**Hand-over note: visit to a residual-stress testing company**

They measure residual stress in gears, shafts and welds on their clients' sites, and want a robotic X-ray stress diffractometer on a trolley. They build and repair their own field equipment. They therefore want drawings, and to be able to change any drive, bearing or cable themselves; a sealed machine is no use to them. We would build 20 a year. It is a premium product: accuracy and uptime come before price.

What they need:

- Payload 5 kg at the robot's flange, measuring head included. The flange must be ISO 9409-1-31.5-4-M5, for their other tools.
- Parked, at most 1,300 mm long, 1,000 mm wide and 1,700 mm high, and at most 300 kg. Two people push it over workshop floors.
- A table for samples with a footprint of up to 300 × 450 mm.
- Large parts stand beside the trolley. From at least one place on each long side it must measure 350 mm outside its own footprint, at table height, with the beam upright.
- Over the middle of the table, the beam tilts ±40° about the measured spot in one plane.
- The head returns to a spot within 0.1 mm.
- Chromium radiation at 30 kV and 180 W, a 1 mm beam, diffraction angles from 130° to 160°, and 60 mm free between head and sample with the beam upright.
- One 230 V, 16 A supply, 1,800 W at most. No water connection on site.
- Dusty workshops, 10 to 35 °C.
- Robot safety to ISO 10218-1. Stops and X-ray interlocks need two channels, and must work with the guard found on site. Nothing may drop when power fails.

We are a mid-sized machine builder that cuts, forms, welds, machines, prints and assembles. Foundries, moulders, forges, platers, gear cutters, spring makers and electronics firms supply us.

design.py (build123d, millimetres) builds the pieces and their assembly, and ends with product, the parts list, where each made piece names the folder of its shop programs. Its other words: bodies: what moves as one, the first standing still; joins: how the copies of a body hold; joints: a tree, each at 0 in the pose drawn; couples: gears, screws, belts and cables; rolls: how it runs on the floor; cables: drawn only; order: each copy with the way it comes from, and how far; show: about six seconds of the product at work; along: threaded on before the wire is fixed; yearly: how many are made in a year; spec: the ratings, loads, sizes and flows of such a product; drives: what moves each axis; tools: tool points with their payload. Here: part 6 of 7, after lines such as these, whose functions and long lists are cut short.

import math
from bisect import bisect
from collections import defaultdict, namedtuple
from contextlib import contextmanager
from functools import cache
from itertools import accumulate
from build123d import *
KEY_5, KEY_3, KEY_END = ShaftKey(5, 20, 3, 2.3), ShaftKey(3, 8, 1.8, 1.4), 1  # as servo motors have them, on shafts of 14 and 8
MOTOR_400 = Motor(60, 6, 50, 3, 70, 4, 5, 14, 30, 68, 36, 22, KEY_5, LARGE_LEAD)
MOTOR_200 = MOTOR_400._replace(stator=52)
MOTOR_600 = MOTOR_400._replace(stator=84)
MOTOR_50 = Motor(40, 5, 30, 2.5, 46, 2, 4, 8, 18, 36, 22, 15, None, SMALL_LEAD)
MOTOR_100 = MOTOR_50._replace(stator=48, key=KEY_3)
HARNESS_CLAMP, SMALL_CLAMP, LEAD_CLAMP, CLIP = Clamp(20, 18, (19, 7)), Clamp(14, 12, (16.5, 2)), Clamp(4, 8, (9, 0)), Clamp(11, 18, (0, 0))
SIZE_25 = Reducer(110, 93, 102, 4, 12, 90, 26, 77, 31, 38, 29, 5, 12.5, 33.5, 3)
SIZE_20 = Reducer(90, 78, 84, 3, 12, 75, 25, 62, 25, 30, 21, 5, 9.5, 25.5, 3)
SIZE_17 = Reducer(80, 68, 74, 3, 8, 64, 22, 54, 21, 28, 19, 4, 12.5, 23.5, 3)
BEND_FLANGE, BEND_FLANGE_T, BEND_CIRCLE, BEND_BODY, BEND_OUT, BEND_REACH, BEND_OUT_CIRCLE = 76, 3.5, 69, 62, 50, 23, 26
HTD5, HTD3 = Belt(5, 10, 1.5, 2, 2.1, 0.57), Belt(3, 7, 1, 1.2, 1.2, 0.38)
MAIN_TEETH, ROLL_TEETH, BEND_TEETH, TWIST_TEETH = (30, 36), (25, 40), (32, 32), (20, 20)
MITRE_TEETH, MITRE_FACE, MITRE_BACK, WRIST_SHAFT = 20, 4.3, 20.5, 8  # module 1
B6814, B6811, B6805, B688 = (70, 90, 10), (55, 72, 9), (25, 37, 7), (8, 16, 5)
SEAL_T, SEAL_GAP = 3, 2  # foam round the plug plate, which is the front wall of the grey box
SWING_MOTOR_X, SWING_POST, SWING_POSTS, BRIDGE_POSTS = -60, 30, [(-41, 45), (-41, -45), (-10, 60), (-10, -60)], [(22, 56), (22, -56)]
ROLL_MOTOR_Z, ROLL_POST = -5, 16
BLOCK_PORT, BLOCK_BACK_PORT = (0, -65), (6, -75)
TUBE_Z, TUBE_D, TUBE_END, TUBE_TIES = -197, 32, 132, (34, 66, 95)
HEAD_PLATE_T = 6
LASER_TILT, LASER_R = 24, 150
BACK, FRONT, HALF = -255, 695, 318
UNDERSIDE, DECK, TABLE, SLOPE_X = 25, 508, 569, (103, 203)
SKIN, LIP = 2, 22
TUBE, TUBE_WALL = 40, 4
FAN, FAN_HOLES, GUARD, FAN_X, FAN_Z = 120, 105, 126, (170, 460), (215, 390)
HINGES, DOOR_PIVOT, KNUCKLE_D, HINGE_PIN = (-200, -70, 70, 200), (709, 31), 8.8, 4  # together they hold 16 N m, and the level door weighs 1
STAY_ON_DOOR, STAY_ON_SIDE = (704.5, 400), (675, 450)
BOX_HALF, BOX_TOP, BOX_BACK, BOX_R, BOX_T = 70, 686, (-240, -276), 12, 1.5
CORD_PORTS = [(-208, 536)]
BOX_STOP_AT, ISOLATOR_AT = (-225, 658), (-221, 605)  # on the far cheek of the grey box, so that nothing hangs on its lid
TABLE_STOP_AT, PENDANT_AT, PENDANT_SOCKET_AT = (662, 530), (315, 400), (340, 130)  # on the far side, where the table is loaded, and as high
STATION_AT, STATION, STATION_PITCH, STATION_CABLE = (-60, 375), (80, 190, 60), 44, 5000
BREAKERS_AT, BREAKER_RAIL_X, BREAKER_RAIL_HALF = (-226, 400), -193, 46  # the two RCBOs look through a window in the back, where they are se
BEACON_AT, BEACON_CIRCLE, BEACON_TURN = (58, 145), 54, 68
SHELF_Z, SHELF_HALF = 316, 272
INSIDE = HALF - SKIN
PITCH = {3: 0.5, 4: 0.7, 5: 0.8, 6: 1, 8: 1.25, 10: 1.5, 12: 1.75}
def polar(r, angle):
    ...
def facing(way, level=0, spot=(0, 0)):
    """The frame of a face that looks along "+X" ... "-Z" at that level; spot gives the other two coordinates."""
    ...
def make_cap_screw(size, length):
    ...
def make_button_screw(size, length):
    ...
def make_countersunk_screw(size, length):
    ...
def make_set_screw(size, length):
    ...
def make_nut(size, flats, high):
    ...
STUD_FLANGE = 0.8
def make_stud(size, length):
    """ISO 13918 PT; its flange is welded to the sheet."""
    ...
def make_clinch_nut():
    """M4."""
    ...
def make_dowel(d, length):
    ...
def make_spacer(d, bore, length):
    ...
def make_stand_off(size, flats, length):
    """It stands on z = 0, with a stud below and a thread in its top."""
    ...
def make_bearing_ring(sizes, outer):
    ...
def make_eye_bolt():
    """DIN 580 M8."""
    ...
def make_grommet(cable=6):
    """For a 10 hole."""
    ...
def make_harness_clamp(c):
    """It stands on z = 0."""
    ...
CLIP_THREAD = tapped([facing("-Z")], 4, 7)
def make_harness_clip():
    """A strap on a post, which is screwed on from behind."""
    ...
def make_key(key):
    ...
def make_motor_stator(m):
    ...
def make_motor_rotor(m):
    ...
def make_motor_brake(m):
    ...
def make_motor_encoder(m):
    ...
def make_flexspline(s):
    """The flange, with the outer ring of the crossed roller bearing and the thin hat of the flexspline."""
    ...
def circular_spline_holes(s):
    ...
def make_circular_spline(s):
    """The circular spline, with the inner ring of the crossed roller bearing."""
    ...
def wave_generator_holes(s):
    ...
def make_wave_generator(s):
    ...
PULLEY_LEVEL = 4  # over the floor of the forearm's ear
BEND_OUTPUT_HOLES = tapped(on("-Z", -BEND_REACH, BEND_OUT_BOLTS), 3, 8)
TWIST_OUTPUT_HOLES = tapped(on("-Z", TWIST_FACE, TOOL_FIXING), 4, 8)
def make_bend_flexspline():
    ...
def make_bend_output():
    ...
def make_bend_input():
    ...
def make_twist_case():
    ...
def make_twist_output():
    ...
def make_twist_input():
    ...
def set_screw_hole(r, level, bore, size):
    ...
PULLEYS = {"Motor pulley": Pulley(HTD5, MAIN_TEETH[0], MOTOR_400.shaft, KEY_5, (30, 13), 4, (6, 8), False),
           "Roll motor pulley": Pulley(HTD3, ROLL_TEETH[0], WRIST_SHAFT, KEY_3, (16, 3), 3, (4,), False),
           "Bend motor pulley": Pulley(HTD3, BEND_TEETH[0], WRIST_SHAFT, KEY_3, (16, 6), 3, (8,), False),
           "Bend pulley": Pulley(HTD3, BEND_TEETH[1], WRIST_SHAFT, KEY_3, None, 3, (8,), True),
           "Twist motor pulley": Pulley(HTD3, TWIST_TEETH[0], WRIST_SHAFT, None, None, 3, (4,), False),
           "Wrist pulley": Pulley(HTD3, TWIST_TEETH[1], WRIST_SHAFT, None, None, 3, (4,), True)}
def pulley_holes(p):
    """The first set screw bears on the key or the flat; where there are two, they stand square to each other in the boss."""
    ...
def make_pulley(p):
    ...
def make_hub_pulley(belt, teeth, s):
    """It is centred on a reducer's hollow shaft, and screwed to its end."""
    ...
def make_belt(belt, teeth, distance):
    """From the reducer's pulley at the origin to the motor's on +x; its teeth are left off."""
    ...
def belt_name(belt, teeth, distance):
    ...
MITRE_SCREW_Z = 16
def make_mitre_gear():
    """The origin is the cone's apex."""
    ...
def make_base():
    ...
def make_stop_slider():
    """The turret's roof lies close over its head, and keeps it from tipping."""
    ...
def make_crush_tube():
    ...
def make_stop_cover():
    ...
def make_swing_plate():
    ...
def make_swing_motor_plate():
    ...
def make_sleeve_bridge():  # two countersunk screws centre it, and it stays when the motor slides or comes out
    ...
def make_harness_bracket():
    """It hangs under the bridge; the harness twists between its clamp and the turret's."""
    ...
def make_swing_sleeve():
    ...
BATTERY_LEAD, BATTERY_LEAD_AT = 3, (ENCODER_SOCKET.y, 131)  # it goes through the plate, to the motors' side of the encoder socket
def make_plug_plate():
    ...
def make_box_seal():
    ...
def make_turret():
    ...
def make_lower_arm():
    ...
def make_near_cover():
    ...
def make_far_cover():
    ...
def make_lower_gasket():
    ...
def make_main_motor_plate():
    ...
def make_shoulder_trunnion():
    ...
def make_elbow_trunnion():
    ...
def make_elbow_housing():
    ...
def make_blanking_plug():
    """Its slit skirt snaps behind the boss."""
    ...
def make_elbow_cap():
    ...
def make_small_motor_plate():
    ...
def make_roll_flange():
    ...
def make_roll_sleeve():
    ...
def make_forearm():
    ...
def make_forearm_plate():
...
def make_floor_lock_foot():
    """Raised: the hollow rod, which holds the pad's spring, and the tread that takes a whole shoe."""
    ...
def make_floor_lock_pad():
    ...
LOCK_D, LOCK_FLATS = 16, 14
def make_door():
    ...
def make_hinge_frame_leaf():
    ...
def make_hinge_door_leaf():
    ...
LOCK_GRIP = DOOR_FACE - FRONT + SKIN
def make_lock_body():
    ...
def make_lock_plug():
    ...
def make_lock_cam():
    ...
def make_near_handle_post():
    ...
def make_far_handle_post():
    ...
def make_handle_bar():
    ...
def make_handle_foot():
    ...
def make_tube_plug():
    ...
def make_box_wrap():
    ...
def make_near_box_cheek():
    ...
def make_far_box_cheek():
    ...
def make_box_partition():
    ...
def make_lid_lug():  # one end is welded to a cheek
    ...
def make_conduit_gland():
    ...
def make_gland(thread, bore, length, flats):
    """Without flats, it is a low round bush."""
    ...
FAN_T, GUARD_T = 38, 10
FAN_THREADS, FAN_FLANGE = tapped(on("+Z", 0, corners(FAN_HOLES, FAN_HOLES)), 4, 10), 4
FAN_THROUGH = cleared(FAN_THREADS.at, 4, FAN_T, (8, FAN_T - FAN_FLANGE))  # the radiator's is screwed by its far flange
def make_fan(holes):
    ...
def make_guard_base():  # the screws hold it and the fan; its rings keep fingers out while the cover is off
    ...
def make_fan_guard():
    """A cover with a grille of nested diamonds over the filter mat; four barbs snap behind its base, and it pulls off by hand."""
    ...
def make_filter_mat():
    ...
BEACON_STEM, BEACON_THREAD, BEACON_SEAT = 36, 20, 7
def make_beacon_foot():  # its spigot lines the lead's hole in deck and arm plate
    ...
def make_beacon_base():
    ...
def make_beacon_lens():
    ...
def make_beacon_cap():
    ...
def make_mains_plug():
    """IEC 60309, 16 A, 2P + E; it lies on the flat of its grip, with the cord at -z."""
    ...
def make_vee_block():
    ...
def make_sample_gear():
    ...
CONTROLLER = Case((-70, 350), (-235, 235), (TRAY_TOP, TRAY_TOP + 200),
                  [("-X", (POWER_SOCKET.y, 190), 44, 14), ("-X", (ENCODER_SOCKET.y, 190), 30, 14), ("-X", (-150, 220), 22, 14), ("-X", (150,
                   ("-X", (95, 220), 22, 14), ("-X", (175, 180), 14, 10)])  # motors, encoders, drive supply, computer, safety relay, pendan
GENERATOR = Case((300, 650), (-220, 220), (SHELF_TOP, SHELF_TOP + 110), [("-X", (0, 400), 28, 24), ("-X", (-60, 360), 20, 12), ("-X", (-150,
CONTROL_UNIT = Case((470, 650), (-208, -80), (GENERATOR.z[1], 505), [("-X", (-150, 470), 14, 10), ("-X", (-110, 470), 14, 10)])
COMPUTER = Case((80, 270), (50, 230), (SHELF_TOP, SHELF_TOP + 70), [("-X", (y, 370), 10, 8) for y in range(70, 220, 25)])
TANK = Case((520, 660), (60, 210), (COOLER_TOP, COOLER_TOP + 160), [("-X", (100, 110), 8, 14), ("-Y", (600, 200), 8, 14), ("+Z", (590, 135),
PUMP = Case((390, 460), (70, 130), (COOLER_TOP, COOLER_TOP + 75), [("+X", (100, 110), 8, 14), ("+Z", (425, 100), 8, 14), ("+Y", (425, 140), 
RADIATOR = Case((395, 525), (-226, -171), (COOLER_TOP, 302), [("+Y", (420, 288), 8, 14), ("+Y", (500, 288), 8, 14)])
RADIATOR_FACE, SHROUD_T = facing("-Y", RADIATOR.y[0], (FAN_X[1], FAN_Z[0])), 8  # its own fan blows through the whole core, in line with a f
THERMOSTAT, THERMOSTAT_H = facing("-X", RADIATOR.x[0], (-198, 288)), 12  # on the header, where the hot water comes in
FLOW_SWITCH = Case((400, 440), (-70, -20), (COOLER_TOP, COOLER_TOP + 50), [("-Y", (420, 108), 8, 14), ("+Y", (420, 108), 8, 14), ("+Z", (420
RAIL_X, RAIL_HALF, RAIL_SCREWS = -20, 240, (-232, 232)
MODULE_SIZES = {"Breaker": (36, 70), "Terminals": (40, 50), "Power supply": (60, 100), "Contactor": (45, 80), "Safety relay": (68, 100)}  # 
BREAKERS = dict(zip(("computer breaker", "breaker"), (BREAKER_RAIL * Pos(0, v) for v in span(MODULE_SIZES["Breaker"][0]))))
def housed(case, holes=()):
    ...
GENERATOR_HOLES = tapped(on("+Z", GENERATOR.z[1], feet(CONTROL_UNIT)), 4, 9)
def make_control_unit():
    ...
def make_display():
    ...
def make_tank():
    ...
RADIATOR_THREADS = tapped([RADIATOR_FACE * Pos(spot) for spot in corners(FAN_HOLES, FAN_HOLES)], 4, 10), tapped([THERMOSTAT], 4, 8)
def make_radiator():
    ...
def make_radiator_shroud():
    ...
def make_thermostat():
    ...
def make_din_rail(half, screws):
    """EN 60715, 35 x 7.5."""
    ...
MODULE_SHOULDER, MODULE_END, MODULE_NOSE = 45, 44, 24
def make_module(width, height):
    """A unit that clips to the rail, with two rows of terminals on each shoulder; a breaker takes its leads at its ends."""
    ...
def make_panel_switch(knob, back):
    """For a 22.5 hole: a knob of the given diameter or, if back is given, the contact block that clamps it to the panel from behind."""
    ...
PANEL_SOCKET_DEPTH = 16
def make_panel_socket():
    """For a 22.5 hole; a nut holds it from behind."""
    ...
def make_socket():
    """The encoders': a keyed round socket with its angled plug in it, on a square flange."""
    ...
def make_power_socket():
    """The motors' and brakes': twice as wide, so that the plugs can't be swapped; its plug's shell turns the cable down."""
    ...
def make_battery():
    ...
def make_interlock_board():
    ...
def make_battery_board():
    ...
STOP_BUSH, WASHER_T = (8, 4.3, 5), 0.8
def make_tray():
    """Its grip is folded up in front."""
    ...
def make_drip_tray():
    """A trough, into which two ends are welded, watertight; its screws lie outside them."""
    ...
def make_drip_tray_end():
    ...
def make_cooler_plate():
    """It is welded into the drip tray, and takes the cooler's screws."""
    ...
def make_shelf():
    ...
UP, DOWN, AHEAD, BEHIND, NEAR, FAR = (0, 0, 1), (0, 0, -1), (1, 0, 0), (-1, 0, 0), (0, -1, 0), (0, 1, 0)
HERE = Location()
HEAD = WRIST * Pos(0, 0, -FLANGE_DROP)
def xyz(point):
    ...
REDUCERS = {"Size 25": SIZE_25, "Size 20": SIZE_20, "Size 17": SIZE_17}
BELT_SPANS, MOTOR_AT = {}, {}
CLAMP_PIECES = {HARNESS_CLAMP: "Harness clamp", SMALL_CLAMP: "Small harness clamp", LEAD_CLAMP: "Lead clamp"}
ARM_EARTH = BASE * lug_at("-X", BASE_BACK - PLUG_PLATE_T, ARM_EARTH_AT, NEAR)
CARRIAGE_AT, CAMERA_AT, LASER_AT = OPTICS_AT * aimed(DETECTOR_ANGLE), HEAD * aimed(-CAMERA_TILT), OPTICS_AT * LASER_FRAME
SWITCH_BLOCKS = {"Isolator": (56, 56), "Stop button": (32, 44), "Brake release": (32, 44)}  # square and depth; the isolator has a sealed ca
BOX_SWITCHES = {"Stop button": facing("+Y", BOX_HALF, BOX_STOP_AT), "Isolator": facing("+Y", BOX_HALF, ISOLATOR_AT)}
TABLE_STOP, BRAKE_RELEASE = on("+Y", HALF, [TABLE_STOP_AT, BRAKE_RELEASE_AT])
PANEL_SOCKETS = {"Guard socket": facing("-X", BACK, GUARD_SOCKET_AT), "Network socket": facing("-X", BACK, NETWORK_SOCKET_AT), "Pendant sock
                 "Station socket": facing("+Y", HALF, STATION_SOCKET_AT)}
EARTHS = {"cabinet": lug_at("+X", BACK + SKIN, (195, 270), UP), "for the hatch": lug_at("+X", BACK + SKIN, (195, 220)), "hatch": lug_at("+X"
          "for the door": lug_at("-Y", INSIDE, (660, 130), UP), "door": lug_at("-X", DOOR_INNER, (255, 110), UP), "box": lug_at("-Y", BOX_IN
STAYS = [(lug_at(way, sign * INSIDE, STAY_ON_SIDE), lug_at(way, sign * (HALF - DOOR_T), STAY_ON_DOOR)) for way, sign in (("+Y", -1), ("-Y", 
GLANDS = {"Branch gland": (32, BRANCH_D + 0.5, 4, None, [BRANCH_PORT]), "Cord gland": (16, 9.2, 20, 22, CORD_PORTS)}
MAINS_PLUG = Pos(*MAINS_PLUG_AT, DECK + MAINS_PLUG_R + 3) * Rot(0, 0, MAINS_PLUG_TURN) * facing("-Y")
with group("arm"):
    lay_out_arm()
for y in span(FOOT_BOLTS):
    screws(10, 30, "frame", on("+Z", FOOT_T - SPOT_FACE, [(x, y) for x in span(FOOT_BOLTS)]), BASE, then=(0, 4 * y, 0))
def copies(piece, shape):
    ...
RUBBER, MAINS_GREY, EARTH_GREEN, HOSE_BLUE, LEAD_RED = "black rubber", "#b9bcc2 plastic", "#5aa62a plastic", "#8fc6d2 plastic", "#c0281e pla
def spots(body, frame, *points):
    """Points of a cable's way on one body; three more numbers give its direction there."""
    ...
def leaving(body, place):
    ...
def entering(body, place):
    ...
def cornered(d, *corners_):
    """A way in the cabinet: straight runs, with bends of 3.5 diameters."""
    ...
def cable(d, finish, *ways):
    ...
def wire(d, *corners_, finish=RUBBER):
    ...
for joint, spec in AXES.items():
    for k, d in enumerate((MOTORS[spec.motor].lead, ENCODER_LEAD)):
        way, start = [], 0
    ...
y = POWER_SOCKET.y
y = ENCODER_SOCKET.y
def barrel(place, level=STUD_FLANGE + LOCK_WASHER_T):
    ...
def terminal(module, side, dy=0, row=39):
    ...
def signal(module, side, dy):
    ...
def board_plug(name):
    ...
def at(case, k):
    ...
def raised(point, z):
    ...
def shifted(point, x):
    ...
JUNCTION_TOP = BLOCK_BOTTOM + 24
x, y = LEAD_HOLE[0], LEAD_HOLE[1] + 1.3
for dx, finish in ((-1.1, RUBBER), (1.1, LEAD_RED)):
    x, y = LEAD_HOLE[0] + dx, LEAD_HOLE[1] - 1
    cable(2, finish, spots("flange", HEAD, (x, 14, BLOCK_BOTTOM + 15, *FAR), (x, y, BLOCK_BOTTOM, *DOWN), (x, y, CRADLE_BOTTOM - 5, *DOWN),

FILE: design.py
cable(5, RUBBER, spots("flange", HEAD, (6, 9, JUNCTION_TOP, *UP), *((BLOCK_BACK_PORT[0], y, BLOCK_BACK_PORT[1], *FAR) for y in (HEAD_BACK - 12, HEAD_BACK + 4)), (-10, 84, -78), (-52, 98, -98)),
      entering("flange", LASER_AT * Pos(0, 14, LASER_R + LASER[2] + 8)))

# ---- mains; a lead is drawn with its sheath, and its cores (L, N and PE here) are not
def isolator(x, y):
    """A gland in the underside of its case."""
    return x, y, ISOLATOR_AT[1] - SWITCH_BLOCKS["Isolator"][0] / 2


def breaker_end(name, side):
    """The feed comes in at the end toward the hatch (-1), and the load leaves at the other."""
    return tuple((BREAKERS[name] * Pos(side * MODULE_END, 0, 25)).position)


def behind(switch, place, thickness=BOX_T):
    return place * facing("-Z", -thickness - SWITCH_BLOCKS[switch][1])


def bridge(d, start, end, z, **words):
    wire(d, start, raised(start, z), raised(end, z), end, **words)


cable(9, MAINS_GREY, leaving("frame", MAINS_PLUG * facing("-Z", -62)), spots("frame", HERE, (10, -280, 518), (-70, -262, 513), (-120, -190, 513), (-185, -150, 520)),
      spots("frame", Pos(CORD_PORTS[0][0], 0, CORD_PORTS[0][1]), (0, -94, 0, *FAR), (0, -58, 0, *FAR)), spots("frame", HERE, (-208, -10, 538), (*isolator(-208, 22), *UP)))
for d, top, name in ((8, isolator(-222, 36), "breaker"), (7, isolator(-206, 40), "computer breaker")):
    end = breaker_end(name, -1)
    wire(d, top, raised(top, end[2]), (end[0], -120, end[2]), end, finish=MAINS_GREY)
for name, x, y, rest in (("breaker", -232, -297, [raised(terminal("terminals", -1, 15), 476), terminal("terminals", -1, 15)]),
                         ("computer breaker", -241, -307, [(46, 195, 476), (46, 195, 370), at(COMPUTER, 5)])):
    start = breaker_end(name, 1)
    wire(7, start, (start[0], y, start[2]), (x, y, 476), (x, rest[0][1], 476), *rest, finish=MAINS_GREY)
wire(7, start := terminal("terminals", -1, -16), raised(start, 400), (-116, start[1], 400), (-116, 95, 220), at(CONTROLLER, 6), finish=MAINS_GREY)  # it stays on while the contactors are open
bridge(7, terminal("terminals", 1), terminal("supply", -1), 434, finish=MAINS_GREY)
for use, dy, z in (("drive", -13, 432), ("X-ray", 13, 400)):
    bridge(7, terminal("terminals", 1, dy), terminal(f"first {use} contactor", 1, 20), z, finish=MAINS_GREY)
    bridge(7, terminal(f"first {use} contactor", -1, -dy / 2), terminal(f"second {use} contactor", -1, 0), 400, finish=MAINS_GREY)
wire(7, start := terminal("second drive contactor", 1, 2), raised(start, 431), (-116, start[1], 431), (-116, start[1], 345), (-116, -150, 290), (-116, -150, 220), at(CONTROLLER, 2), finish=MAINS_GREY)
wire(7, start := terminal("second X-ray contactor", 1, 12), raised(start, 410), (110, start[1], 410), (110, 20, 410), (200, -60, 360), at(GENERATOR, 1), finish=MAINS_GREY)


# ---- earth: cabinet, hatch, door, grey box, arm and head each have a lead of their own
def to_terminal(dy, x, y, z):
    """From an opening in the deck."""
    end = terminal("terminals", -1, dy)
    return cornered(4, (x, y, DECK + LINER_PROUD), (x, y, z), (x, end[1], z), raised(end, z), end)


EARTH_END = tuple(barrel(EARTHS["cabinet"]).position)
wire(4, start := terminal("terminals", -1, 6), raised(start, 390), raised(EARTH_END, 390), EARTH_END, finish=EARTH_GREEN)
cable(4, EARTH_GREEN, leaving("frame", barrel(EARTHS["hatch"])), spots("frame", HERE, (-238, 116, 140), (-232, 152, 105), (-238, 189, 140)), entering("frame", barrel(EARTHS["for the hatch"])))
cable(4, EARTH_GREEN, leaving("door", barrel(EARTHS["door"])), spots("frame", HERE, (700, 260, 205), (682, 284, 236), (664, 305, 205)), entering("frame", barrel(EARTHS["for the door"])))
cable(4, EARTH_GREEN, leaving("frame", barrel(ARM_EARTH, LOCK_WASHER_T)), spots("frame", HERE, (-116, 9, 553)), to_terminal(-4, -127, 17, 442))
cable(4, EARTH_GREEN, leaving("frame", barrel(EARTHS["box"])), spots("frame", HERE, (-195, 58, 544)), to_terminal(1, -196, 46, 434))

# ---- two ropes hold the open door level; they hang in a loop when it is shut
for side, door in STAYS:
    start, end = (barrel(place, STUD_FLANGE).position for place in (side, door))
    reach = math.hypot(DOOR_PIVOT[0] + STAY_ON_DOOR[1] - DOOR_PIVOT[1] - STAY_ON_SIDE[0], DOOR_PIVOT[1] + DOOR_PIVOT[0] - STAY_ON_DOOR[0] - STAY_ON_SIDE[1])
    bight = (start.Z + end.Z + math.pi * (end.X - start.X) / 2 - reach + 2 * LUG_LENGTH) / 2
    cable(2.5, "stainless steel", spots("frame", HERE, (*start, *DOWN), (*raised(tuple(start), bight), *DOWN), (*raised(tuple(end), bight), *UP)), spots("door", HERE, (*end, *UP)))

# ---- 24 V and signals
bridge(5, terminal("supply", 1, -15), board_plug("supply"), 414)
bridge(5, signal("safety relay", 1, -6), board_plug("enable"), 388)
for k, module in enumerate(("second drive contactor", "first drive contactor", "supply", "first X-ray contactor", "second X-ray contactor")):
    bridge(4, signal("safety relay", 1, 28 - 6 * k), signal(module, 1, 12), 384 + 6 * k)  # each contactor has a channel of its own, and its mirror contact in the reset loop
end = signal("safety relay", -1, 26)
cable(4, RUBBER, leaving("frame", behind("Stop button", BOX_SWITCHES["Stop button"])), spots("frame", HERE, (-227, -4, 640), (-215, -14, 568)),
      cornered(4, (-198, -24, DECK + LINER_PROUD), (-198, -24, 410), (-198, end[1], 410), raised(end, 410), end))
wire(4, start := tuple(behind("Stop button", TABLE_STOP, SKIN).position), (start[0], 240, start[2]), (start[0], 240, 478), (66, 240, 478), (66, -200, 478),
     raised(end := signal("safety relay", 1, -24), 478), end)
wire(4, start := tuple(behind("Brake release", BRAKE_RELEASE, SKIN).position), (start[0], 250, start[2]), (-128, 250, start[2]), (-128, 175, 330), (-128, 175, 180), at(CONTROLLER, 7))
GUARD_END, NETWORK_END, PENDANT_END, STATION_END = (tuple((place * Pos(0, 0, -PANEL_SOCKET_DEPTH)).position) for place in PANEL_SOCKETS.values())
wire(5, GUARD_END, shifted(GUARD_END, -200), (-135, -225, 250), (-135, -225, 398), (-100, -192, 398), raised(end := signal("safety relay", -1, -16), 398), end)
wire(7, STATION_END, (STATION_END[0], 266, 350), (-90, 266, 350), (-90, -240, 350), (-90, -240, 410), raised(end := signal("safety relay", -1, -28), 410), end)
COIL_AT, COIL_R = (-5, 150), 85  # the station's cable hangs in a coil while the trolley is moved
COIL = spots("frame", HERE, *((COIL_AT[0] - x, HALF + 6 + 1.8 * k, COIL_AT[1] - z, z, 0, -x) for k in range(4 * (STATION_CABLE // 600) + 3) for x, z in [polar(COIL_R, 90 * k)]))
cable(7, RUBBER, leaving("frame", STATION_PLACE * facing("+Y", STATION[1] / 2 + STATION_GLAND, (0, STATION[2] / 2))), COIL, spots("frame", HERE, (50, 396, 300)),
      entering("frame", PANEL_SOCKETS["Station socket"] * Pos(0, 0, 4)))
wire(5, NETWORK_END, shifted(NETWORK_END, -200), (-200, -150, 340), (-200, 236, 340), (-200, 236, 448), (36, 236, 448), (36, 145, 448), (36, 145, 370), at(COMPUTER, 3))
wire(8, PENDANT_END, (PENDANT_END[0], 258, PENDANT_END[2] + 32), (PENDANT_END[0], 258, 220), (-116, 258, 220), (-116, 200, 220), at(CONTROLLER, 5))
x, y, z = PENDANT_AT[0], HALF + PENDANT_T / 2, PENDANT_AT[1] - PENDANT_GRIP[1] - 20  # the pendant's cable reaches round the table; it is drawn short
cable(8, RUBBER, spots("frame", HERE, (x, y, z, *DOWN), (x - 10, y + 8, 100), (x, y + 40, 62), (x + 18, y + 62, 96)), entering("frame", PANEL_SOCKETS["Pendant socket"] * Pos(0, 0, 4)))
wire(5, end := signal("safety relay", -1, -4), raised(end, 388), (-112, end[1], 388), (-112, -200, 220), at(CONTROLLER, 4))
wire(5, at(COMPUTER, 4), shifted(at(COMPUTER, 4), 34), (34, 252, 370), (-110, 252, 370), (-110, 150, 280), (-110, 150, 220), at(CONTROLLER, 3))
wire(4, board_plug("beacon"), raised(board_plug("beacon"), 420), (*BEACON_AT, 420), (*BEACON_AT, DECK + BEACON_STEM))
wire(5, board_plug("control unit"), raised(board_plug("control unit"), 470), (400, -110, 470), at(CONTROL_UNIT, 1))
wire(5, at(CONTROL_UNIT, 0), (255, -150, 470), (255, -150, 400), at(GENERATOR, 2))
wire(4, at(COMPUTER, 0), shifted(at(COMPUTER, 0), 56), (56, -40, 370), (240, -95, 370), (240, -95, 450), (CONTROL_UNIT.x[0], -95, 450))
for k, (x, z) in enumerate(FANS):
    start, inward, lane, gap, level = board_plug(f"fan {k + 1}"), 1 if x == FAN_X[0] else -1, -236 - 4 * k, TUBE / 2 - INSIDE, 341 + 4 * k
    corner, drop = x + 45 * inward, x + 68 * inward
    if z > SHELF_Z:
        rest = [(corner, lane, level), (corner, FAN_T - INSIDE, level)]
    else:
        rest = [(drop, lane, level), (drop, gap, level), (drop, gap, 302), (corner, gap, 302), (corner, gap, z + FAN / 2)]
    wire(3, start, raised(start, level), (start[0], lane, level), *rest)
PUMP_END, FAN_END = at(PUMP, 2), (FAN_X[1] - FAN / 2, RADIATOR.y[0] - SHROUD_T - FAN_T / 2, FAN_Z[0] + 25)
THERMOSTAT_END = tuple((THERMOSTAT * Pos(0, 7.5, THERMOSTAT_H - 4)).position)
TO_COOLER = {"thermostat": [raised(THERMOSTAT_END, 255), THERMOSTAT_END], "radiator fan": [FAN_END], "pump": [(PUMP_END[0], PUMP_END[1] + 25, 268), (PUMP_END[0], PUMP_END[1] + 25, PUMP_END[2]), PUMP_END],
             "flow switch": [raised(at(FLOW_SWITCH, 2), 274), at(FLOW_SWITCH, 2)], "level switch": [raised(at(TANK, 3), 280), at(TANK, 3)]}
for k, (name, rest) in enumerate(TO_COOLER.items()):
    start, x, z, (_, y, low) = board_plug(name), 356 + 6 * k, 360 + 5 * k, rest[0]
    wire(4, start, raised(start, z), (220, -232, z), (x, -232, z), (x, -300, z), (x, -300, low), (x, y, low), *rest)

# ---- cooling water: tank, pump, tube, flow switch, heat exchanger and back; a burst hose drops the flow switch, and the tank's level switch stops the pump after 0.3 l
wire(8, at(TANK, 0), at(PUMP, 0), finish=HOSE_BLUE)
wire(8, at(FLOW_SWITCH, 0), (420, -120, 108), (420, -120, 288), at(RADIATOR, 0), finish=HOSE_BLUE)
wire(8, at(RADIATOR, 1), (500, -80, 288), (600, -20, 200), at(TANK, 1), finish=HOSE_BLUE)


if __name__ == "__main__":
    assembly = Compound(children=[
        *copies("Floor sheet", make_floor_sheet()),  # Floor sheet
        *copies("Clinch nut", make_clinch_nut()),  # Clinch nut
        *copies("Sill", make_sill()),  # Sill
        *copies("Cross tube", make_cross_tube()),  # Cross tube
        *copies("Tray tube", make_tray_tube()),  # Tray tube
        *copies("Deck post", make_deck_post()),  # Deck post
        *copies("Table post", make_table_post()),  # Table post
        *copies("Runner", make_runner()),  # Runner
        *copies("Tray runner", make_tray_runner()),  # Tray runner
        *copies("Keeper", make_keeper()),  # Keeper
        *copies("Arm plate", make_arm_plate()),  # Arm plate
        *copies("Table tube", make_table_tube()),  # Table tube
        *copies("Back sheet", make_back_sheet()),  # Back sheet
        *copies("Top sheet", make_top_sheet()),  # Top sheet
        *copies("Fan side", make_fan_side()),  # Fan side
        *copies("Outrigger", make_outrigger()),  # Outrigger
        *copies("Castor plate", make_castor_plate()),  # Castor plate
        *copies("Leg cleat", make_leg_cleat()),  # Leg cleat
        *copies("Vent side", make_vent_side()),  # Vent side
        *copies("Pendant hook", make_pendant_hook()),  # Pendant hook
        *copies("Swivel plate", make_swivel_plate()),  # Swivel plate
        *copies("Swivel fork", make_swivel_fork()),  # Swivel fork
        *copies("Swivel wheel", make_wheel()),  # Swivel wheel
        *copies("Leg wrap", make_leg_wrap()),  # Leg wrap
        *copies("Leg cheek", make_leg_cheek()),  # Leg cheek
        *copies("Fixed castor", make_fixed_castor()),  # Fixed castor
        *copies("Fixed wheel", make_wheel()),  # Fixed wheel
        *copies("Floor lock body", make_floor_lock_body()),  # Floor lock body
        *copies("Floor lock foot", make_floor_lock_foot()),  # Floor lock foot
        *copies("Floor lock pad", make_floor_lock_pad()),  # Floor lock pad
        *copies("Fan", make_fan(FAN_THREADS)),  # Fan
        *copies("Guard base", make_guard_base()),  # Guard base
        *copies("Filter mat", make_filter_mat()),  # Filter mat
        *copies("Fan guard", make_fan_guard()),  # Fan guard
        *copies("Isolator knob", make_panel_switch(36, None)),  # Isolator knob
        *copies("Isolator block", make_panel_switch(0, SWITCH_BLOCKS["Isolator"])),  # Isolator block
        *copies("Stop button knob", make_panel_switch(40, None)),  # Stop button knob
        *copies("Stop button block", make_panel_switch(0, SWITCH_BLOCKS["Stop button"])),  # Stop button block
        *copies("Key switch knob", make_panel_switch(STATION_KNOBS["Key switch knob"], None)),  # Key switch knob
        *copies("Reset button knob", make_panel_switch(STATION_KNOBS["Reset button knob"], None)),  # Reset button knob
        *copies("Mode selector", make_panel_switch(STATION_KNOBS["Mode selector"], None)),  # Mode selector
        *copies("Station stop", make_panel_switch(STATION_KNOBS["Station stop"], None)),  # Station stop
        *copies("Station", make_station()),  # Station
        *copies("Brake release knob", make_panel_switch(26, None)),  # Brake release knob
        *copies("Brake release block", make_panel_switch(0, SWITCH_BLOCKS["Brake release"])),  # Brake release block
        *copies("Guard socket", make_panel_socket()),  # Guard socket
        *copies("Network socket", make_panel_socket()),  # Network socket
        *copies("Pendant socket", make_panel_socket()),  # Pendant socket
        *copies("Station socket", make_panel_socket()),  # Station socket
        *copies("Panel nut", make_nut(22, 27, 5)),  # Panel nut
        *copies("Earth stud", make_stud(5, 12)),  # Earth stud
        *copies("Lock washer", make_spacer(10, 5.3, LOCK_WASHER_T)),  # Lock washer
        *copies("Earth lug", make_eye()),  # Earth lug
        *copies("Nut M5", make_nut(5, 8, 4.7)),  # Nut M5
        *copies("Stay stud", make_stud(5, 12)),  # Stay stud
        *copies("Stay eye", make_eye()),  # Stay eye
        *copies("Edge liner", make_edge_liner()),  # Edge liner
        *copies("Tray", make_tray()),  # Tray
        *copies("Controller", housed(CONTROLLER)),  # Controller
        *copies("Washer M4", make_spacer(9, 4.3, WASHER_T)),  # Washer M4
        *copies("Drip tray", make_drip_tray()),  # Drip tray
        *copies("Cooler plate", make_cooler_plate()),  # Cooler plate
        *copies("Drip tray end", make_drip_tray_end()),  # Drip tray end
        *copies("Tank", make_tank()),  # Tank
        *copies("Pump", housed(PUMP)),  # Pump
        *copies("Radiator", make_radiator()),  # Radiator
        *copies("Radiator shroud", make_radiator_shroud()),  # Radiator shroud
        *copies("Radiator fan", make_fan(FAN_THROUGH)),  # Radiator fan
        *copies("Thermostat", make_thermostat()),  # Thermostat
        *copies("Flow switch", housed(FLOW_SWITCH)),  # Flow switch
        *copies("Spacer 8x5", make_spacer(*STOP_BUSH)),  # Spacer 8x5
        *copies("Shelf", make_shelf()),  # Shelf
        *copies("Generator", housed(GENERATOR, [GENERATOR_HOLES])),  # Generator
        *copies("Control unit", make_control_unit()),  # Control unit
        *copies("Display", make_display()),  # Display
        *copies("Computer", housed(COMPUTER)),  # Computer
        *copies("DIN rail", make_din_rail(RAIL_HALF, RAIL_SCREWS)),  # DIN rail
        *copies("Breaker rail", make_din_rail(BREAKER_RAIL_HALF, BREAKER_RAIL_SCREWS)),  # Breaker rail
        *copies("Breaker bracket", make_breaker_bracket()),  # Breaker bracket

        *copies("Terminals", make_module(*MODULE_SIZES["Terminals"])),  # Terminals
        *copies("Breaker", make_module(*MODULE_SIZES["Breaker"])),  # Breaker
        *copies("Power supply", make_module(*MODULE_SIZES["Power supply"])),  # Power supply
        *copies("Contactor", make_module(*MODULE_SIZES["Contactor"])),  # Contactor
        *copies("Safety relay", make_module(*MODULE_SIZES["Safety relay"])),  # Safety relay
        *copies("Spacer 6x5", make_spacer(6, 3.2, 5)),  # Spacer 6x5
        *copies("Interlock board", make_interlock_board()),  # Interlock board
        *copies("Hatch", make_hatch()),  # Hatch
        *copies("Door", make_door()),  # Door
        *copies("Weld stud", make_stud(4, 8)),  # Weld stud
        *copies("Hinge frame leaf", make_hinge_frame_leaf()),  # Hinge frame leaf
        *copies("Hinge door leaf", make_hinge_door_leaf()),  # Hinge door leaf
        *copies("Nut M4", make_nut(4, 7, 3.2)),  # Nut M4
        *copies("Lock body", make_lock_body()),  # Lock body
        *copies("Lock plug", make_lock_plug()),  # Lock plug
        *copies("Lock nut", make_nut(LOCK_D, 24, 8)),  # Lock nut
        *copies("Lock cam", make_lock_cam()),  # Lock cam
        *copies("Base", make_base()),  # Base
        *copies("Swing plate", make_swing_plate()),  # Swing plate
        *copies("Stop slider", make_stop_slider()),  # Stop slider
        *copies("Crush tube", make_crush_tube()),  # Crush tube
        *copies("Stop cover", make_stop_cover()),  # Stop cover
        *copies("Turret", make_turret()),  # Turret
        *copies("Size 25 flexspline", make_flexspline(SIZE_25)),  # Size 25 flexspline
        *copies("Size 25 circular spline", make_circular_spline(SIZE_25)),  # Size 25 circular spline
        *copies("Size 25 wave generator", make_wave_generator(SIZE_25)),  # Size 25 wave generator
        *copies("Size 25 pulley", make_hub_pulley(HTD5, MAIN_TEETH[1], SIZE_25)),  # Size 25 pulley
        *copies("Stand-off M5x30", make_stand_off(5, 8, SWING_POST)),  # Stand-off M5x30
        *copies("Sleeve bridge", make_sleeve_bridge()),  # Sleeve bridge
        *copies("Harness bracket", make_harness_bracket()),  # Harness bracket
        *copies("Swing motor plate", make_swing_motor_plate()),  # Swing motor plate
        *copies("Swing sleeve", make_swing_sleeve()),  # Swing sleeve
        *copies("Large motor stator", make_motor_stator(MOTOR_400)),  # Large motor stator
        *copies("Large motor rotor", make_motor_rotor(MOTOR_400)),  # Large motor rotor
        *copies("Large motor brake", make_motor_brake(MOTOR_400)),  # Large motor brake
        *copies("Large motor encoder", make_motor_encoder(MOTOR_400)),  # Large motor encoder
        *copies("Key 5x20", make_key(KEY_5)),  # Key 5x20
        *copies("Motor pulley", make_pulley(PULLEYS["Motor pulley"])),  # Motor pulley
        *copies("Swing belt", make_belt(*BELT_SPANS["Swing belt"])),  # Swing belt
        *copies("Plug plate", make_plug_plate()),  # Plug plate
        *copies("Box seal", make_box_seal()),  # Box seal
        *copies("Small grommet", make_grommet(BATTERY_LEAD)),  # Small grommet
        *copies("Power socket", make_power_socket()),  # Power socket
        *copies("Socket", make_socket()),  # Socket
        *copies("Battery", make_battery()),  # Battery
        *copies("Battery board", make_battery_board()),  # Battery board
        *copies("Lower arm", make_lower_arm()),  # Lower arm
        *copies("Bearing 6814 outer ring", make_bearing_ring(B6814, True)),  # Bearing 6814 outer ring
        *copies("Bearing 6814 inner ring", make_bearing_ring(B6814, False)),  # Bearing 6814 inner ring
        *copies("Shoulder trunnion", make_shoulder_trunnion()),  # Shoulder trunnion
        *copies("Main motor plate", make_main_motor_plate()),  # Main motor plate
        *copies("Shoulder motor stator", make_motor_stator(MOTOR_600)),  # Shoulder motor stator
        *copies("Shoulder motor rotor", make_motor_rotor(MOTOR_600)),  # Shoulder motor rotor
        *copies("Shoulder motor brake", make_motor_brake(MOTOR_600)),  # Shoulder motor brake
        *copies("Shoulder motor encoder", make_motor_encoder(MOTOR_600)),  # Shoulder motor encoder
        *copies("Shoulder belt", make_belt(*BELT_SPANS["Shoulder belt"])),  # Shoulder belt
        *copies("Elbow housing", make_elbow_housing()),  # Elbow housing
        *copies("Size 20 flexspline", make_flexspline(SIZE_20)),  # Size 20 flexspline
        *copies("Size 20 circular spline", make_circular_spline(SIZE_20)),  # Size 20 circular spline
        *copies("Size 20 wave generator", make_wave_generator(SIZE_20)),  # Size 20 wave generator
        *copies("Bearing 6811 outer ring", make_bearing_ring(B6811, True)),  # Bearing 6811 outer ring
        *copies("Bearing 6811 inner ring", make_bearing_ring(B6811, False)),  # Bearing 6811 inner ring
        *copies("Elbow trunnion", make_elbow_trunnion()),  # Elbow trunnion
        *copies("Size 20 pulley", make_hub_pulley(HTD5, MAIN_TEETH[1], SIZE_20)),  # Size 20 pulley
        *copies("Elbow motor stator", make_motor_stator(MOTOR_200)),  # Elbow motor stator
        *copies("Elbow motor rotor", make_motor_rotor(MOTOR_200)),  # Elbow motor rotor
        *copies("Elbow motor brake", make_motor_brake(MOTOR_200)),  # Elbow motor brake
        *copies("Elbow motor encoder", make_motor_encoder(MOTOR_200)),  # Elbow motor encoder
        *copies("Elbow belt", make_belt(*BELT_SPANS["Elbow belt"])),  # Elbow belt
        *copies("Forearm", make_forearm()),  # Forearm
        *copies("Roll flange", make_roll_flange()),  # Roll flange
        *copies("Roll sleeve", make_roll_sleeve()),  # Roll sleeve
        *copies("Dowel 4x12", make_dowel(4, 12)),  # Dowel 4x12
        *copies("Size 17 flexspline", make_flexspline(SIZE_17)),  # Size 17 flexspline
        *copies("Size 17 circular spline", make_circular_spline(SIZE_17)),  # Size 17 circular spline
        *copies("Size 17 wave generator", make_wave_generator(SIZE_17)),  # Size 17 wave generator
        *copies("Wrist", make_wrist()),  # Wrist
        *copies("Bend reducer case", make_bend_flexspline()),  # Bend reducer case
        *copies("Bend reducer output", make_bend_output()),  # Bend reducer output
        *copies("Bend reducer input", make_bend_input()),  # Bend reducer input
        *copies("Key 3x8", make_key(KEY_3)),  # Key 3x8
        *copies("Twist reducer case", make_twist_case()),  # Twist reducer case
        *copies("Twist reducer output", make_twist_output()),  # Twist reducer output
        *copies("Twist reducer input", make_twist_input()),  # Twist reducer input
        *copies("Mitre gear", make_mitre_gear()),  # Mitre gear
        *copies("Tool flange", make_tool_flange()),  # Tool flange
        *copies("Bearing 6805 outer ring", make_bearing_ring(B6805, True)),  # Bearing 6805 outer ring
        *copies("Bearing 6805 inner ring", make_bearing_ring(B6805, False)),  # Bearing 6805 inner ring
        *copies("Bend pulley", make_pulley(PULLEYS["Bend pulley"])),  # Bend pulley
        *copies("Small motor plate", make_small_motor_plate()),  # Small motor plate
        *copies("Wrist motor stator", make_motor_stator(MOTOR_100)),  # Wrist motor stator
        *copies("Wrist motor rotor", make_motor_rotor(MOTOR_100)),  # Wrist motor rotor
        *copies("Wrist motor brake", make_motor_brake(MOTOR_100)),  # Wrist motor brake
        *copies("Wrist motor encoder", make_motor_encoder(MOTOR_100)),  # Wrist motor encoder
        *copies("Small motor stator", make_motor_stator(MOTOR_50)),  # Small motor stator
        *copies("Small motor rotor", make_motor_rotor(MOTOR_50)),  # Small motor rotor
        *copies("Small motor brake", make_motor_brake(MOTOR_50)),  # Small motor brake
        *copies("Small motor encoder", make_motor_encoder(MOTOR_50)),  # Small motor encoder
        *copies("Wrist pulley", make_pulley(PULLEYS["Wrist pulley"])),  # Wrist pulley
        *copies("Bend motor pulley", make_pulley(PULLEYS["Bend motor pulley"])),  # Bend motor pulley
        *copies("Twist motor pulley", make_pulley(PULLEYS["Twist motor pulley"])),  # Twist motor pulley
        *copies("Bend belt", make_belt(*BELT_SPANS["Bend belt"])),  # Bend belt
        *copies("Wrist trunnion", make_wrist_trunnion()),  # Wrist trunnion
        *copies("Bearing 688 outer ring", make_bearing_ring(B688, True)),  # Bearing 688 outer ring
        *copies("Bearing 688 inner ring", make_bearing_ring(B688, False)),  # Bearing 688 inner ring
        *copies("Cross shaft", make_cross_shaft()),  # Cross shaft
        *copies("Shim", make_spacer(10.4, WRIST_SHAFT + 0.1, PULLEY_LEVEL - BEND_FLANGE_T)),  # Shim
        *copies("Twist belt", make_belt(*BELT_SPANS["Twist belt"])),  # Twist belt
        *copies("Forearm gasket", make_forearm_gasket()),  # Forearm gasket
        *copies("Forearm plate", make_forearm_plate()),  # Forearm plate
        *copies("Holder saddle", make_holder_saddle()),  # Holder saddle
        *copies("Holder stud", make_holder_stud()),  # Holder stud
        *copies("Holder ring", make_holder_ring()),  # Holder ring
        *copies("Holder", make_holder()),  # Holder
        *copies("Holder screw", make_cap_screw(3, HOLDER_FLANGE - 0.5)),  # Holder screw
        *copies("Size 17 pulley", make_hub_pulley(HTD3, ROLL_TEETH[1], SIZE_17)),  # Size 17 pulley
        *copies("Stand-off M4x16", make_stand_off(4, 7, ROLL_POST)),  # Stand-off M4x16
        *copies("Roll motor pulley", make_pulley(PULLEYS["Roll motor pulley"])),  # Roll motor pulley
        *copies("Roll belt", make_belt(*BELT_SPANS["Roll belt"])),  # Roll belt
        *copies("Elbow cap", make_elbow_cap()),  # Elbow cap
        *copies("Blanking plug", make_blanking_plug()),  # Blanking plug
        *copies("Eye bolt", make_eye_bolt()),  # Eye bolt
        *copies("Harness clamp", make_harness_clamp(HARNESS_CLAMP)),  # Harness clamp
        *copies("Small harness clamp", make_harness_clamp(SMALL_CLAMP)),  # Small harness clamp
        *copies("Lead clamp", make_harness_clamp(LEAD_CLAMP)),  # Lead clamp
        *copies("Harness clip", make_harness_clip()),  # Harness clip
        *copies("Lower arm gasket", make_lower_gasket()),  # Lower arm gasket
        *copies("Near cover", make_near_cover()),  # Near cover
        *copies("Far cover", make_far_cover()),  # Far cover
        *copies("Dowel 6x16", make_dowel(6, 16)),  # Dowel 6x16
        *copies("Dowel 5x14", make_dowel(5, 14)),  # Dowel 5x14
        *copies("Adapter", make_adapter()),  # Adapter
        *copies("Head block", make_head_block()),  # Head block
        *copies("Grommet", make_grommet()),  # Grommet
        *copies("Shutter lamp", make_shutter_lamp()),  # Shutter lamp
        *copies("Tube housing", make_tube_housing()),  # Tube housing
        *copies("Dowel 3x10", make_dowel(3, 10)),  # Dowel 3x10
        *copies("Shutter sensor", make_shutter_sensor()),  # Shutter sensor
        *copies("Cradle", make_cradle()),  # Cradle
        *copies("Junction", make_junction()),  # Junction
        *copies("X-ray tube", make_xray_tube()),  # X-ray tube
        *copies("Cable tie", make_tube_tie()),  # Cable tie
        *copies("Cable grip", make_cable_grip()),  # Cable grip
        *copies("Hose clip", make_hose_clip()),  # Hose clip
        *copies("Collimator", make_collimator()),  # Collimator
        *copies("Capillary", make_capillary()),  # Capillary
        *copies("Solenoid case", make_solenoid_case()),  # Solenoid case
        *copies("Solenoid rotor", make_solenoid_rotor()),  # Solenoid rotor
        *copies("Shutter", make_shutter()),  # Shutter
        *copies("Dowel 1.5x6", make_dowel(1.5, 6)),  # Dowel 1.5x6
        *copies("Camera", make_camera()),  # Camera
        *copies("Camera lens", make_camera_lens()),  # Camera lens
        *copies("Head plate", make_head_plate()),  # Head plate
        *copies("Detector arc", make_detector_arc()),  # Detector arc
        *copies("Carriage", make_carriage()),  # Carriage
        *copies("Dowel 5x12", make_dowel(5, 12)),  # Dowel 5x12
        *copies("Detector", make_detector()),  # Detector
        *copies("Detector plug", make_detector_plug()),  # Detector plug
        *copies("Filter foil", make_filter_foil()),  # Filter foil
        *copies("Clamp knob", make_clamp_knob()),  # Clamp knob
        *copies("Laser bracket", make_laser_bracket()),  # Laser bracket
        *copies("Laser", make_laser()),  # Laser
        *copies("Conduit cuff", make_conduit_cuff()),  # Conduit cuff
        *copies("Box wrap", make_box_wrap()),  # Box wrap
        *copies("Box partition", make_box_partition()),  # Box partition
        *copies("Lid lug", make_lid_lug()),  # Lid lug
        *copies("Near box cheek", make_near_box_cheek()),  # Near box cheek
        *copies("Far box cheek", make_far_box_cheek()),  # Far box cheek
        *copies("Conduit gland", make_conduit_gland()),  # Conduit gland
        *copies("Branch gland", make_gland(*GLANDS["Branch gland"][:4])),  # Branch gland
        *copies("Branch gland nut", make_nut(32, 36, 5)),  # Branch gland nut
        *copies("Cord gland", make_gland(*GLANDS["Cord gland"][:4])),  # Cord gland
        *copies("Cord gland nut", make_nut(16, 22, 5)),  # Cord gland nut
        *copies("Handle bar", make_handle_bar()),  # Handle bar
        *copies("Near handle post", make_near_handle_post()),  # Near handle post
        *copies("Handle foot", make_handle_foot()),  # Handle foot
        *copies("Tube plug", make_tube_plug()),  # Tube plug
        *copies("Far handle post", make_far_handle_post()),  # Far handle post
        *copies("Beacon base", make_beacon_base()),  # Beacon base
        *copies("Beacon lens", make_beacon_lens()),  # Beacon lens
        *copies("Beacon cap", make_beacon_cap()),  # Beacon cap
        *copies("Beacon foot", make_beacon_foot()),  # Beacon foot
        *copies("Mains plug", make_mains_plug()),  # Mains plug
        *copies("Platform", make_platform()),  # Platform
        *copies("Pendant", make_pendant()),  # Pendant
        *copies("Pendant stop", make_pendant_stop()),  # Pendant stop
        *copies("Vee block", make_vee_block()),  # Vee block
        *copies("Sample gear", make_sample_gear()),  # Sample gear
        *copies("Button screw M3x8", make_button_screw(3, 8)),  # Button screw M3x8
        *copies("Button screw M4x6", make_button_screw(4, 6)),  # Button screw M4x6
        *copies("Button screw M4x8", make_button_screw(4, 8)),  # Button screw M4x8
        *copies("Button screw M6x16", make_button_screw(6, 16)),  # Button screw M6x16
        *copies("Cap screw M3x6", make_cap_screw(3, 6)),  # Cap screw M3x6
        *copies("Cap screw M3x8", make_cap_screw(3, 8)),  # Cap screw M3x8
        *copies("Cap screw M3x10", make_cap_screw(3, 10)),  # Cap screw M3x10
        *copies("Cap screw M3x12", make_cap_screw(3, 12)),  # Cap screw M3x12
        *copies("Cap screw M3x14", make_cap_screw(3, 14)),  # Cap screw M3x14
        *copies("Cap screw M3x16", make_cap_screw(3, 16)),  # Cap screw M3x16
        *copies("Cap screw M3x20", make_cap_screw(3, 20)),  # Cap screw M3x20
        *copies("Cap screw M3x25", make_cap_screw(3, 25)),  # Cap screw M3x25
        *copies("Cap screw M4x6", make_cap_screw(4, 6)),  # Cap screw M4x6
        *copies("Cap screw M4x8", make_cap_screw(4, 8)),  # Cap screw M4x8
        *copies("Cap screw M4x10", make_cap_screw(4, 10)),  # Cap screw M4x10
        *copies("Cap screw M4x12", make_cap_screw(4, 12)),  # Cap screw M4x12
        *copies("Cap screw M4x14", make_cap_screw(4, 14)),  # Cap screw M4x14
        *copies("Cap screw M4x16", make_cap_screw(4, 16)),  # Cap screw M4x16
        *copies("Cap screw M4x20", make_cap_screw(4, 20)),  # Cap screw M4x20
        *copies("Cap screw M4x25", make_cap_screw(4, 25)),  # Cap screw M4x25
        *copies("Cap screw M4x30", make_cap_screw(4, 30)),  # Cap screw M4x30
        *copies("Cap screw M5x8", make_cap_screw(5, 8)),  # Cap screw M5x8
        *copies("Cap screw M5x12", make_cap_screw(5, 12)),  # Cap screw M5x12
        *copies("Cap screw M5x16", make_cap_screw(5, 16)),  # Cap screw M5x16
        *copies("Cap screw M5x20", make_cap_screw(5, 20)),  # Cap screw M5x20
        *copies("Cap screw M6x12", make_cap_screw(6, 12)),  # Cap screw M6x12
        *copies("Cap screw M6x14", make_cap_screw(6, 14)),  # Cap screw M6x14
        *copies("Cap screw M10x30", make_cap_screw(10, 30)),  # Cap screw M10x30
        *copies("Countersunk screw M3x12", make_countersunk_screw(3, 12)),  # Countersunk screw M3x12
        *copies("Countersunk screw M4x10", make_countersunk_screw(4, 10)),  # Countersunk screw M4x10
        *copies("Countersunk screw M5x12", make_countersunk_screw(5, 12)),  # Countersunk screw M5x12
        *copies("Set screw M3x4", make_set_screw(3, 4)),  # Set screw M3x4
        *copies("Set screw M3x8", make_set_screw(3, 8)),  # Set screw M3x8
        *copies("Set screw M3x12", make_set_screw(3, 12)),  # Set screw M3x12
        *copies("Set screw M3x20", make_set_screw(3, 20)),  # Set screw M3x20
        *copies("Set screw M4x6", make_set_screw(4, 6)),  # Set screw M4x6
        *copies("Set screw M4x8", make_set_screw(4, 8)),  # Set screw M4x8
    ])

# ================================================================ the product
ARM_BLUE, LEG_BLUE, GREY, PALE, BLACK = "#2168c8 paint", "#0a6fd0 paint", "#a9acab paint", "#c9cbc8 paint", "black plastic"
CAST, BAR, STEEL, SHEET = "aluminium A356", "aluminium 6061-T6", "mild steel S235", "steel DC01"


def made(material, finish, *names, **words):
    return {name: {"folder": name.lower().replace(" ", "_"), "material": material, "finish": finish, **words} for name in names}


def bought(name, finish, material, grams, threads=(), **words):
    return {"bought": name, "finish": finish, "material": material, "grams": grams, **({"threads": list(threads)} if threads else {}), **words}


def female(*rows):
    return [{"male": False, "d": row.d, "pitch": PITCH[row.d], "from": xyz(place.position), "to": xyz((place * Pos(0, 0, -row.depth)).position)} for row in rows for place in row.at]


def thread(d, start, end, male=True, pitch=None):
    return [{"male": male, "d": d, "pitch": pitch or PITCH[d], "from": [0, 0, start], "to": [0, 0, end]}]


def servo(kind, name, grams):
    parts = zip(("stator", "rotor", "brake", "encoder"), ("black paint", "steel", "black paint", BLACK), ("aluminium", "steel", "steel", "PBT"), grams)
    return {f"{kind} {part}": bought(f"AC servo motor {name}, 24 V holding brake, absolute encoder", finish, material, g) for part, finish, material, g in parts}


def strain_wave(size, ratio, grams):
    s, name = REDUCERS[size], f"hollow strain wave reducer, {size.lower()}, {ratio}:1, sealed, with crossed roller bearing"
    threads = [], female(circular_spline_holes(s)), female(*wave_generator_holes(s))
    return {f"{size} {part}": bought(name, "steel", "steel", g, t) for part, g, t in zip(("flexspline", "circular spline", "wave generator"), grams, threads)}


def unit(name, material, parts):
    """The parts of one bought unit: finish, grams and threads of each."""
    return {piece: bought(name, finish, material, grams, *threads) for piece, (finish, grams, *threads) in parts.items()}


def timing_pulley(belt, teeth, grams, kind="hollow, with a centring collar", holes=()):
    return bought(f"toothed pulley HTD {teeth}-{belt.pitch}M-{belt.width - 1}, {kind}", "aluminium", "aluminium", grams, holes)


def shaft_pulley(p, grams):
    return timing_pulley(p.belt, p.teeth, grams, f"bore {p.bore}" + " with keyway" * bool(p.key) + ", without flanges" * (not p.flanged), female(pulley_holes(p)))


PIECES = {
    **made(CAST, ARM_BLUE, "Base", "Turret", "Lower arm", "Near cover", "Far cover", "Elbow housing", "Forearm", "Wrist"),
    **made(BAR, ARM_BLUE, "Swing plate", "Roll flange", "Holder saddle"),
    **made("PA12", ARM_BLUE, "Elbow cap"),
    **made(BAR, "aluminium", "Swing motor plate", "Sleeve bridge", "Main motor plate", "Small motor plate", "Plug plate", "Adapter", "Head block", "Cradle", "Detector arc", "Carriage", "Platform"),
    **made("aluminium 7075-T6", "aluminium", "Shoulder trunnion", "Elbow trunnion", "Wrist trunnion"),
    **made(BAR, "black paint", "Head plate"),
    **made("aluminium 5052-H32", PALE, "Forearm plate"),
    **made("aluminium 5052-H32", "black paint", "Laser bracket"),
    **made("acetal (POM)", "white plastic", "Swing sleeve", "Roll sleeve"),
    **made("rubber NBR", "black rubber", "Lower arm gasket", "Forearm gasket"),
    **made("stainless steel 303", "stainless steel", "Cross shaft", "Tool flange", "Shutter"),
    **made("alloy steel 42CrMo4", "blackened steel", "Stop slider"),
    **made("aluminium 6063-T6", "aluminium", "Crush tube"),
    **made("brass C360", "black paint", "Tube housing"),
    **made("brass C360", "brass", "Collimator"),
    **made(STEEL, GREY, "Sill", "Cross tube", "Tray tube", "Table tube", "Deck post", "Table post", "Runner", "Tray runner", "Keeper", "Outrigger", "Arm plate", "Castor plate", "Leg cleat", "Lid lug"),
    **made(SHEET, GREY, "Floor sheet", "Top sheet", "Back sheet", "Fan side", "Vent side", "Pendant hook", "Hatch", "Door", "Box wrap", "Near box cheek", "Far box cheek", "Box partition"),
    **made(SHEET, LEG_BLUE, "Leg wrap", "Leg cheek"),
    **made(STEEL, PALE, "Near handle post", "Far handle post", "Handle foot"),
    **made(STEEL, "black paint", "Handle bar"),
    **made(STEEL, "zinc steel", "Tray", "Shelf", "Stop cover"),
    **made(SHEET, "zinc steel", "Harness bracket", "Breaker bracket"),
    **made("stainless steel 304", "stainless steel", "Drip tray", "Drip tray end", "Cooler plate"),
    **made("FR4", "green", "Interlock board", "Battery board"),

    **servo("Large motor", "200 V 400 W", (950, 300, 350, 100)),
    **servo("Shoulder motor", "200 V 600 W", (1180, 370, 350, 100)),
    **servo("Elbow motor", "200 V 200 W", (720, 230, 350, 100)),
    **servo("Wrist motor", "200 V 100 W", (305, 95, 130, 50)),
    **servo("Small motor", "200 V 50 W", (230, 70, 130, 50)),
    **strain_wave("Size 25", 100, (520, 900, 350)),
    **strain_wave("Size 20", 100, (350, 600, 220)),
    **strain_wave("Size 17", 50, (290, 420, 170)),
    **unit("flat strain wave reducer, size 17, 80:1, sealed, with crossed roller bearing", "steel",
           {"Bend reducer case": ("steel", 225), "Bend reducer output": ("steel", 215, female(BEND_OUTPUT_HOLES)), "Bend reducer input": ("steel", 110)}),
    **unit("strain wave reducer, size 14, 50:1, sealed, with input shaft and crossed roller bearing", "steel",
           {"Twist reducer case": ("steel", 150), "Twist reducer output": ("steel", 130, female(TWIST_OUTPUT_HOLES)), "Twist reducer input": ("steel", 70)}),
    "Size 25 pulley": timing_pulley(HTD5, MAIN_TEETH[1], 62),
    "Size 20 pulley": timing_pulley(HTD5, MAIN_TEETH[1], 72),
    "Size 17 pulley": timing_pulley(HTD3, ROLL_TEETH[1], 20),
    **{piece: shaft_pulley(p, grams) for (piece, p), grams in zip(PULLEYS.items(), (64, 9, 16, 16, 5, 6))},
    **{f"Key {w}x{long}": bought(f"parallel key DIN 6885 A {w} x {w} x {long}", "steel", "steel C45", grams) for (w, long, *_), grams in ((KEY_5, 3.7), (KEY_3, 0.5))},
    **{piece: bought(belt_name(*sizes), "black rubber", "rubber", round(sizes[0].pitch * sizes[2] / 40)) for piece, sizes in BELT_SPANS.items()},
    "Mitre gear": bought("hardened mitre gear, module 1, 20 teeth, bore 8", "steel", "steel", 15, female(set_screw_hole(8.2, MITRE_SCREW_Z, WRIST_SHAFT, 3))),
    **unit("thin-section ball bearing 6814-2RS, 70 x 90 x 10", "steel", {"Bearing 6814 outer ring": ("steel", 85), "Bearing 6814 inner ring": ("steel", 50)}),
    **unit("thin-section ball bearing 6811-2RS, 55 x 72 x 9", "steel", {"Bearing 6811 outer ring": ("steel", 53), "Bearing 6811 inner ring": ("steel", 30)}),
    **{f"Bearing {size} {which} ring": {"bought": f"BEARING {size}"} for size in (6805, 688) for which in ("outer", "inner")},
    "Shim": bought("shim ring 8 x 10.4 x 0.5", "steel", "steel", 0.13),
    **{CLAMP_PIECES[c]: bought(f"screw-down cable clamp with ratchet strap, for {c.bundle} mm", BLACK, "PA6", grams) for c, grams in ((HARNESS_CLAMP, 4), (SMALL_CLAMP, 2.5), (LEAD_CLAMP, 1))},
    "Harness clip": bought(f"cable clamp with ratchet strap on a post with an M4 insert, for {CLIP.bundle} mm", BLACK, "PA6", 2, female(CLIP_THREAD)),
    "Box seal": bought(f"self-adhesive closed-cell foam strip 4 x {SEAL_T}", "black rubber", "foam", 1),
    "Small grommet": bought(f"plug-in cable grommet for a 10 hole and a {BATTERY_LEAD} cable", "black rubber", "TPE", 0.5),
    "Grommet": bought("plug-in cable grommet for a 10 hole and a 6 cable", "black rubber", "TPE", 0.4),
    "Blanking plug": bought("snap-in blanking plug for a 10 hole", "#b8a570 plastic", "PA6", 0.6),
    "Conduit cuff": bought("end cuff for spiral conduit DN 32, 38 outside, with cable grip", "black rubber", "TPE", 10),
    "Eye bolt": bought("lifting eye bolt DIN 580 M8, yellow zinc", "brass", "steel", 50, thread(8, 0, -13)),
    **unit("swivelling holder for spiral conduit DN 32, 38 outside", "PA6", {"Holder stud": ("steel", 17, thread(8, 0, -HOLDER_THREAD)), "Holder ring": (BLACK, 30), "Holder": (BLACK, 110), "Holder screw": ("steel", 0.5)}),
    "Power socket": bought("keyed round socket and angled plug MIL-DTL-5015 28-21, 37 poles, 250 V 13 A", "nickel", "aluminium", 260),
    "Socket": bought("keyed round socket and angled plug for the encoders, 26 poles, 50 V 3 A", "nickel", "zinc", 60),
    "Battery": bought("encoder battery 3.6 V lithium AA in its holder", "#6a3fa0 plastic", "ABS", 28),

    "X-ray tube": bought("metal-ceramic X-ray tube, chromium anode, 30 kV 7 mA 210 W, water-cooled", "steel", "stainless steel", 620, thread(20, TUBE_END, TUBE_END - 8, pitch=1.5)),
    "Cable grip": bought(f"knurled cap nut M20 x 1.5 with clamping cone, for a {HV_CABLE} cable", BLACK, "PA6", 3, thread(20, 0, -7.5, False, 1.5)),
    "Hose clip": bought("one-ear hose clip for 8 to 9.5", "stainless steel", "stainless steel", 1.4),
    "Cable tie": bought("cable tie 4.5 x 200", "white plastic", "PA6", 1, flexible=True),
    "Capillary": bought("glass monocapillary, bore 1", "clear", "glass", 2),
    **unit("rotary solenoid 24 V 4 W, 90 degrees, spring return", "steel", {"Solenoid case": ("zinc steel", 45), "Solenoid rotor": ("steel", 7)}),
    "Shutter sensor": bought("inductive sensor, 4 x 20, range 0.8, PNP, 24 V", "stainless steel", "stainless steel", 2),
    "Shutter lamp": bought("push-in LED lamp, red, 7 mm, 24 V 0.5 W", "#4a1210 plastic", "PC", 0.6),
    "Junction": bought("screw terminal block, 6 poles, 24 V", BLACK, "PBT", 20),
    **unit("silicon strip X-ray detector, 640 strips, 5 V 3 W by its data lead", "aluminium", {"Detector": ("#2b3350 paint", 100, female(DETECTOR_HOLES)), "Detector plug": (BLACK, 14)}),
    "Filter foil": bought("vanadium K-beta filter foil in its frame", "steel", "vanadium", 0.3),
    "Clamp knob": bought("knurled clamp screw M5 x 12", BLACK, "PA6", 8, thread(5, 0, 0.5 - 2 * HEAD_PLATE_T)),
    **unit("USB camera 5.2 megapixels, 5 V 2 W, with 35 mm lens", "aluminium", {"Camera": ("black paint", 45, female(CAMERA_HOLES)), "Camera lens": ("black paint", 60)}),
    "Laser": bought("laser distance sensor 150 +-40 mm, 24 V 2 W", BLACK, "aluminium", 70, female(LASER_HOLES)),

    **unit("swivel castor 75 mm, polyurethane, 150 kg", "steel", {"Swivel plate": ("zinc steel", 200), "Swivel fork": ("zinc steel", 260), "Swivel wheel": ("dark grey plastic", 190)}),
    **unit("fixed castor 75 mm, polyurethane, 150 kg", "steel", {"Fixed castor": ("zinc steel", 340), "Fixed wheel": ("dark grey plastic", 190)}),
    **unit("floor lock (foot brake) with return spring, detent catch and sprung rubber pad, stroke 26, 60 kg", "steel",
           {"Floor lock body": ("zinc steel", 650), "Floor lock foot": ("zinc steel", 430), "Floor lock pad": ("black rubber", 120)}),
    **unit("torque hinge 4 N m with stop at 90 degrees", "steel", {"Hinge frame leaf": ("zinc steel", 30), "Hinge door leaf": ("zinc steel", 30)}),
    **unit("quarter-turn cam lock M16 with detent and key", "zinc", {"Lock body": ("chrome", 22, thread(LOCK_D, 0, 3 - LOCK_GRIP, pitch=1)),
                                                                   "Lock plug": ("chrome", 18, thread(4, -LOCK_GRIP - 2.8, 8 - LOCK_GRIP, False))}),
    "Lock cam": bought("cam for a quarter-turn lock, 35 mm", "zinc steel", "steel", 14),
    "Fan": bought("axial fan 120 x 38, 24 V 5 W", BLACK, "PBT", 260, female(FAN_THREADS)),
    "Guard base": bought("screw-on base of a 120 mm fan filter", BLACK, "ABS", 24),
    "Fan guard": bought("snap-on cover of a 120 mm fan filter", BLACK, "ABS", 35),
    "Filter mat": bought("filter mat for a 120 mm fan", "#3a3d42 felt", "foam", 4),
    **unit("amber warning beacon 24 V 3 W with lamp monitor", "PC", {"Beacon base": (BLACK, 100, thread(BEACON_THREAD, BEACON_STEM, BEACON_STEM - 12, pitch=1.5)),
                                                                "Beacon lens": ("#d9680f plastic", 60), "Beacon cap": (BLACK, 30)}),
    "Beacon foot": bought("screw-down stand for a 70 mm beacon, M20 x 1.5", BLACK, "PC", 50, thread(BEACON_THREAD, BEACON_STEM, BEACON_STEM - 16, False, 1.5)),
    **{f"{piece}{part}": bought(f"cable gland M{d} x 1.5" + part.replace(" nut", ", lock nut"), BLACK, "PA6", grams, thread(d, *ends, male, 1.5))
       for piece, (d, *_) in GLANDS.items() for part, grams, ends, male in (("", d, (0, -8), True), (" nut", d / 5, (0, 5), False))},
    "Conduit gland": bought("flanged fitting for spiral conduit DN 32, 38 outside", BLACK, "PA6", 25),
    "Tube plug": bought("ribbed plug for 28 x 2 tube", "#c9cbc8 plastic", "LDPE", 4),
    "Mains plug": bought("mains plug IEC 60309, 230 V 16 A", "#cfd6dc plastic", "PA6", 130),
    "Sample gear": bought("sample: spur gear, module 3, 43 teeth", "steel", "steel", 2500),
    "Vee block": bought("cast iron vee block, four notches, 100 x 85 x 56", "steel", "cast iron", 2500),
    "Controller": bought("six-axis robot controller with servo drives and brake outputs, separate control and drive supplies, 230 V 1 kVA", "#55585c paint", "steel", 20000),
    "Generator": bought("X-ray generator 30 kV 10 mA 300 W, 230 V", "aluminium", "steel", 12000, female(GENERATOR_HOLES)),
    **unit("generator control unit with display and shutter switch, 24 V 10 W", "steel", {"Control unit": (PALE, 1500), "Display": ("#1f58b8 plastic", 80)}),
    "Computer": bought("fanless industrial computer 230 V 60 W, with fused inlet", "black paint", "aluminium", 2200),
    "Tank": bought("water tank 3 l, filled, with level switch 24 V 1 A", "white plastic", "HDPE", 3400),
    "Pump": bought("water pump 24 V 20 W, 1.5 l/min at 1 bar, with push-in fittings", BLACK, "PPS", 500),
    "Radiator": bought("water-to-air heat exchanger 400 W, for a 120 mm fan", "aluminium", "aluminium", 950, female(*RADIATOR_THREADS)),
    "Radiator shroud": bought("shroud for a 120 mm radiator fan", BLACK, "ABS", 30),
